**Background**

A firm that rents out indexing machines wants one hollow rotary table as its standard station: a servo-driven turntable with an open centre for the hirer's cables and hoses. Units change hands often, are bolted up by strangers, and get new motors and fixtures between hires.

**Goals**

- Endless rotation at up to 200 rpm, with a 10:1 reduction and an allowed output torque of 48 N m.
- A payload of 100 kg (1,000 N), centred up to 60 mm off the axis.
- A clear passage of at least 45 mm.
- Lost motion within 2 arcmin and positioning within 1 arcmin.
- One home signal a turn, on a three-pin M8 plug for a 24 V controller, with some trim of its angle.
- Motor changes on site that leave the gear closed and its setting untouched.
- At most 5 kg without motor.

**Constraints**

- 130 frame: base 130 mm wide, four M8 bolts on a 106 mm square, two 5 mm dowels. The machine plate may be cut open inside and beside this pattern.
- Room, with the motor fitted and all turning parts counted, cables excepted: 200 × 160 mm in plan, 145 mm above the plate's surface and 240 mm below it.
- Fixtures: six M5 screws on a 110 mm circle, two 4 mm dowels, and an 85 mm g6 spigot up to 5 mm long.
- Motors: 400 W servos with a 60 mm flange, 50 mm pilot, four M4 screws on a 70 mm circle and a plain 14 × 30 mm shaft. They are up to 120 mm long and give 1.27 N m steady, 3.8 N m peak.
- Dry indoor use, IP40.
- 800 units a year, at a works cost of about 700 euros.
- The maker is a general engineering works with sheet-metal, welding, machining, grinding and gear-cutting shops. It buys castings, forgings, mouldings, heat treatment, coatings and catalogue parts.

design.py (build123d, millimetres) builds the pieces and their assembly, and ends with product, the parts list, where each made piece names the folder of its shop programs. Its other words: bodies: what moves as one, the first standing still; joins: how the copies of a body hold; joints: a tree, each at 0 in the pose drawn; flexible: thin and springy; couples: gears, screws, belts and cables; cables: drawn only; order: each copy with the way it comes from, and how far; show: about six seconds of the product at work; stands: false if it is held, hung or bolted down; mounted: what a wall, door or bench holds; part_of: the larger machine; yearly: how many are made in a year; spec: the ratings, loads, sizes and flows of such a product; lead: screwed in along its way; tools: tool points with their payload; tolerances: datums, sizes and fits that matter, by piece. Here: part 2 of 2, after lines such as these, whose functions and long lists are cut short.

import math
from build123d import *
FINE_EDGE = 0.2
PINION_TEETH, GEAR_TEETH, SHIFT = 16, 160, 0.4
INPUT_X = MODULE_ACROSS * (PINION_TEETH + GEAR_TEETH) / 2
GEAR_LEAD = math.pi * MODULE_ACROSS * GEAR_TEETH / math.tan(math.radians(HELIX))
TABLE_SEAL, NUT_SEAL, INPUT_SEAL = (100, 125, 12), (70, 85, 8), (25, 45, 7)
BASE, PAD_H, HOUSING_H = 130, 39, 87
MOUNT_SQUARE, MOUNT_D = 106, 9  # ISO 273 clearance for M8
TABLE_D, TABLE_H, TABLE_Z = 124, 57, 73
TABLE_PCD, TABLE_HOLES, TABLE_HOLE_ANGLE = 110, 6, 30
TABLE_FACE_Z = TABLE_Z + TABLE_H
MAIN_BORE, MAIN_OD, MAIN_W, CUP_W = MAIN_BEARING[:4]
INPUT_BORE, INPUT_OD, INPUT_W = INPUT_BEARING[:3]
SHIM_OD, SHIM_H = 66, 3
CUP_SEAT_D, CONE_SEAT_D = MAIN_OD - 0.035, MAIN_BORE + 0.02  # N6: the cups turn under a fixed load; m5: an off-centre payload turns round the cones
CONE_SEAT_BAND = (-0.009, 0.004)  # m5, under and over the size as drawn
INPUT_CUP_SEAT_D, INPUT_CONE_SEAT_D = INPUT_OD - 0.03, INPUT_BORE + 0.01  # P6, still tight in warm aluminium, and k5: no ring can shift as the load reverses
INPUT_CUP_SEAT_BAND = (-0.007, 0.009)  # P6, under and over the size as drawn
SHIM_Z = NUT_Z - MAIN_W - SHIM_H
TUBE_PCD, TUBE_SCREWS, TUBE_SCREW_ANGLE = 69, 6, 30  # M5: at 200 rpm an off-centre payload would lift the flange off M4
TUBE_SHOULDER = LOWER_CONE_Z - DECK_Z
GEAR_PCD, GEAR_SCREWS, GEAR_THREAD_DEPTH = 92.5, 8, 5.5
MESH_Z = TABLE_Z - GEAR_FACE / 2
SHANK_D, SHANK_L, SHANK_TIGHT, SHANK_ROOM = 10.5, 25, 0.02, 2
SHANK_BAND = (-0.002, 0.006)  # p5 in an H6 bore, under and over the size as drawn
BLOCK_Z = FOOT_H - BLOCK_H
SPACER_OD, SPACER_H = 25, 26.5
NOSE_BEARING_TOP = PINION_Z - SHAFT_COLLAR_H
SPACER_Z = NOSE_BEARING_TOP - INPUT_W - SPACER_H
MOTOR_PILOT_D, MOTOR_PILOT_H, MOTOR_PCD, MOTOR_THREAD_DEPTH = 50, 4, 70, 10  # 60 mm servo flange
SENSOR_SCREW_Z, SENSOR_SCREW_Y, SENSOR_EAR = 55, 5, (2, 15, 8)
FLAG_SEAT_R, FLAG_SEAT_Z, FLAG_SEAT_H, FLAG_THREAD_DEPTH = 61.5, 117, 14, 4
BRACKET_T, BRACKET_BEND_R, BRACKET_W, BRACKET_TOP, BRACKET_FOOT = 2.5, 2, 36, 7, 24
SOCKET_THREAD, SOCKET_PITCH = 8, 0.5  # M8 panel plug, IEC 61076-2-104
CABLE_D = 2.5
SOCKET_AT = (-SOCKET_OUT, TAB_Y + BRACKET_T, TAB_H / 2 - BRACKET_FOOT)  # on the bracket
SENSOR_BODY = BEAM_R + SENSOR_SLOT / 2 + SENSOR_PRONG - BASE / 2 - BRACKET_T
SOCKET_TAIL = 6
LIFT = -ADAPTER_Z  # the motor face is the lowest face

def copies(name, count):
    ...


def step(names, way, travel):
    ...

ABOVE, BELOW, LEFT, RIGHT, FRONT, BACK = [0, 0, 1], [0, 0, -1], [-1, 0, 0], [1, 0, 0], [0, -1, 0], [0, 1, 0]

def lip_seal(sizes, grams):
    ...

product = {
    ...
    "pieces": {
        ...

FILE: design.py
        "Cross pin": {"bought": "spring pin ISO 8752 3 x 18", "material": "spring steel", "finish": "blackened steel", "grams": 0.6},
        "Clamp circlip": {"bought": "circlip DIN 471 17 x 1", "material": "spring steel", "finish": "blackened steel", "flexible": True, "grams": 0.8},
        "Table seal": lip_seal(TABLE_SEAL, 85),
        "Nut seal": lip_seal(NUT_SEAL, 26),
        "Input seal": lip_seal(INPUT_SEAL, 13),
        "Nose O-ring": {"bought": "ORING 44x2.5", "material": "rubber NBR"},
        "Home sensor": {"bought": "slotted photo sensor, 3 mm slot, 5 to 24 V 15 mA, NPN, with lead", "material": "PBT-GF30", "finish": "#34363a plastic", "grams": 4},
        "Sensor plug": {"bought": "M8 panel connector, 3 pins, 60 V 3 A", "material": "brass C360", "finish": "nickel", "grams": 5,
                        "threads": [{"male": True, "d": SOCKET_THREAD, "pitch": SOCKET_PITCH, "from": [0, 0, 0], "to": [0, 0, -SOCKET_TAIL]}]},
        "Access plug": {"bought": "ISO4026 M8x6", "finish": "zinc steel"},
        "Grease plug": {"bought": "ISO4026 M6x6"},
        "Jack screw": {"bought": "ISO4026 M4x6"},
        "Tube screw": {"bought": "ISO4762 M5x16"},
        "Gear screw": {"bought": "ISO4762 M3x8"},  # class 12.9: the eight hold 150 N m by friction
        "Gear dowel": {"bought": "ISO2338 3x8"},
        "Block screw": {"bought": "ISO4762 M5x20"},
        "Adapter screw": {"bought": "ISO4762 M4x30"},
        "Clamp screw": {"bought": "ISO4762 M4x16"},  # class 12.9
        "Flag screw": {"bought": "ISO7380 M2.5x4"},
        "Bracket screw": {"bought": "ISO7380 M3x8"},
        "Bracket washer": {"bought": "ISO7089 M3"},  # bought captive on its screw, though listed apart
        "Sensor screw": {"bought": "ISO7045 M2x4"},
    },
    "bodies": {
        "frame": ["Housing-1"],
        "table": ["Table-1", "Gear ring-1", "Nut seal-1", "Home flag-1", *copies("Main cup", 2), *copies("Gear screw", GEAR_SCREWS), *copies("Gear dowel", 2), *copies("Flag screw", 2)],
        "input shaft": ["Pinion shaft-1", "Pinion-1", "Cross pin-1", "Nose bearing inner ring-1", "Input spacer-1", "Locating bearing inner ring-1", "Seal sleeve-1", "Locknut-1",
                        "Clamp ring-1", "Clamp circlip-1", "Clamp screw-1"],
    },
    # Undrawn: threadlocker on all screws but the clamp's, on the sensor plug, the locknut (30 N m) and the preload nut (60 N m), a nylon patch on both plugs,
    # and NLGI 1 lithium EP grease: 7 g in each main bearing, 6 g in the nose, and 45 g in the trough, where the teeth stand in it
    "joins": [
        *[[cup, "Table-1", "press"] for cup in copies("Main cup", 2)],
        *[[cone, "Centre tube-1", "press"] for cone in copies("Main cone", 2)],
        *[[dowel, "Table-1", "press"] for dowel in copies("Gear dowel", 2)],
        ["Table seal-1", "Housing-1", "press"],
        ["Nut seal-1", "Table-1", "press"],
        *[[part, "Pinion shaft-1", "press"] for part in ("Pinion-1", "Cross pin-1", "Nose bearing inner ring-1", "Locating bearing inner ring-1", "Seal sleeve-1")],
        *[[part, "Input block-1", "press"] for part in ("Nose bearing outer ring-1", "Locating bearing outer ring-1", "Input seal-1")],
        ["Clamp circlip-1", "Pinion shaft-1", "snap"],
        ["Clamp ring-1", "Pinion shaft-1", "clamp"],
    ],
    # Sold without a motor: the user's servo goes into the pinion shaft's socket, and brings brake and encoder.
    "joints": [
        {"name": "input", "type": "hinge", "on": "frame", "moves": "input shaft", "at": [INPUT_X, 0, LIFT + SPACER_Z + SPACER_H / 2], "axis": ABOVE},
        {"name": "table", "type": "hinge", "on": "frame", "moves": "table", "at": [0, 0, LIFT + SHIM_Z + SHIM_H / 2], "axis": ABOVE},
    ],
    "couples": [{"follows": "table", "drive": "input", "ratio": -PINION_TEETH / GEAR_TEETH, "between": ["Gear ring-1", "Pinion-1"]}],
    "tools": [{"on": "Table-1", "at": [0, 0, LIFT + TABLE_FACE_Z], "payload_kg": 100}],
    # One supply rail: 24 V DC, 15 mA, from the host's controller through the M8 plug (pin 1 plus, pin 3 0 V) to the home sensor.
    # The sensor's NPN output returns on pin 4 to the controller's home input. One lead of three cores carries all three.
    "cables": [{"d": CABLE_D, "finish": "black rubber", "through": [
        ["frame", [-BASE / 2 - BRACKET_T - SENSOR_BODY / 2, 0, LIFT + SENSOR_SCREW_Z - SENSOR_EAR[2] / 2], BELOW],
        ["frame", [-BASE / 2 + SOCKET_AT[0], SOCKET_AT[1] - SOCKET_TAIL, LIFT + SENSOR_SCREW_Z + SOCKET_AT[2]], BACK]]}],
    "order": [
        {"put": ["Housing-1"]},
        step(["Centre tube-1"], ABOVE, 90),
        step(copies("Tube screw", TUBE_SCREWS), BELOW, 20),
        # Each cup is really pressed in by itself and its cone follows; the lower main cone is pressed onto the tube, with the shim, before the table, and the upper one after it
        {"group": "spindle", "steps": [
            {"put": ["Pinion shaft-1"]},
            step(["Pinion-1"], ABOVE, 30),
            step(["Cross pin-1"], FRONT, 22),
            step(["Nose bearing inner ring-1", "Nose bearing outer ring-1"], BELOW, 145)]},
        {"group": "input unit", "steps": [
            {"put": ["Input block-1"]},
            step(["@spindle"], ABOVE, 145),
            step(["Input spacer-1"], BELOW, 130),
            step(["Locating bearing inner ring-1", "Locating bearing outer ring-1"], BELOW, 100),
            step(["Seal sleeve-1"], BELOW, 90),
            step(["Input seal-1"], BELOW, 85),
            step(["Locknut-1"], BELOW, 80),
            step(["Nose O-ring-1"], ABOVE, 45)]},
        step(["@input unit"], BELOW, 80),
        step(copies("Block screw", 4), BELOW, 75),
        # The truer of the two main cups goes on top, and the high points of their run-out lie in line.
        {"group": "rotor", "steps": [
            {"put": ["Table-1"]},
            step(["Main cup-1", "Main cone-1"], BELOW, 25),
            step(["Preload shim-1"], ABOVE, 45),
            step(["Main cup-2", "Main cone-2"], ABOVE, 45),
            step(copies("Gear dowel", 2), BELOW, 15),
            step(["Table seal-1"], BELOW, 25),
            step(["Gear ring-1"], BELOW, 15),
            step(copies("Gear screw", GEAR_SCREWS), BELOW, 25)]},
        # The wheel screws down into mesh. Two half washers, laid under the table's rim and then drawn out sideways, press the table seal home.
        {**step(["@rotor"], ABOVE, 70), "lead": GEAR_LEAD, "at": [0, 0, LIFT + MESH_Z]},
        step(["Nut seal-1"], ABOVE, 25),
        step(["Preload nut-1"], ABOVE, 20),
        # With the block screws just snug, the jack screw brings the backlash to 0.02 on a dial, at the tightest place; then they are tightened. The block comes off and goes back against it.
        step(["Jack screw-1"], RIGHT, 15),
        step(["Grease plug-1"], BACK, 12),
        step(["Clamp ring-1"], BELOW, 25),
        step(["Clamp circlip-1"], BELOW, 15),
        step(["Clamp screw-1"], FRONT, 30),
        step(["Motor adapter-1"], BELOW, 30),
        step(copies("Adapter screw", 4), BELOW, 50),
        step(["Access plug-1"], FRONT, 12),
        {"group": "home switch", "steps": [
            {"put": ["Sensor bracket-1"]},
            step(["Sensor plug-1"], BACK, 12),
            step(["Home sensor-1"], LEFT, 15),
            step(copies("Sensor screw", 2), LEFT, 10)]},
        step(["@home switch"], LEFT, 20),
        step(copies("Bracket washer", 2), LEFT, 15),
        step(copies("Bracket screw", 2), LEFT, 15),
        {"put": ["Home flag-1"], "path": [[FLAG_SEAT_R - TABLE_D / 2 - FINE_EDGE, 0, 0], [0, 0, 45]]},
        step(copies("Flag screw", 2), LEFT, 15),
    ],
    "show": [move for quarter in (1, 2, 3, 4) for move in (
        {"move": {"input": quarter * 90 * GEAR_TEETH / PINION_TEETH}, "seconds": 1.1},
        {"move": {"input": quarter * 90 * GEAR_TEETH / PINION_TEETH}, "seconds": 0.4})],
    "tolerances": {
        "Centre tube": {"features": [{"at": [CONE_SEAT_D / 2, 0, TUBE_SHOULDER + MAIN_W / 2], "size": list(CONE_SEAT_BAND)}]},
        "Input block": {"features": [{"at": [INPUT_CUP_SEAT_D / 2, 0, top - INPUT_W / 2 - BLOCK_Z], "size": list(INPUT_CUP_SEAT_BAND)} for top in (SPACER_Z, NOSE_BEARING_TOP)]},
        "Pinion": {"features": [{"at": [(SHANK_D + SHANK_TIGHT) / 2, 0, -SHANK_L / 2], "size": list(SHANK_BAND)}]},
    },
    "spec": {
        "grams": 5000,
        "ip": 40,
        "size": [None, BASE, None],
        "mates": [["Table-1", f"PCD {TABLE_PCD}"], ["Motor adapter-1", f"PCD {MOTOR_PCD}"], ["Housing-1", f"holes {MOUNT_SQUARE}"]],
        "loads": [
            {"on": "Table-1", "newtons": 1000, "way": BELOW, "at": [-60, 0, LIFT + TABLE_FACE_Z]},  # the rated axial load, 60 out: the rated 60 N m of tilt
            {"joint": "table", "newton_metres": 48},
        ],
    },
}
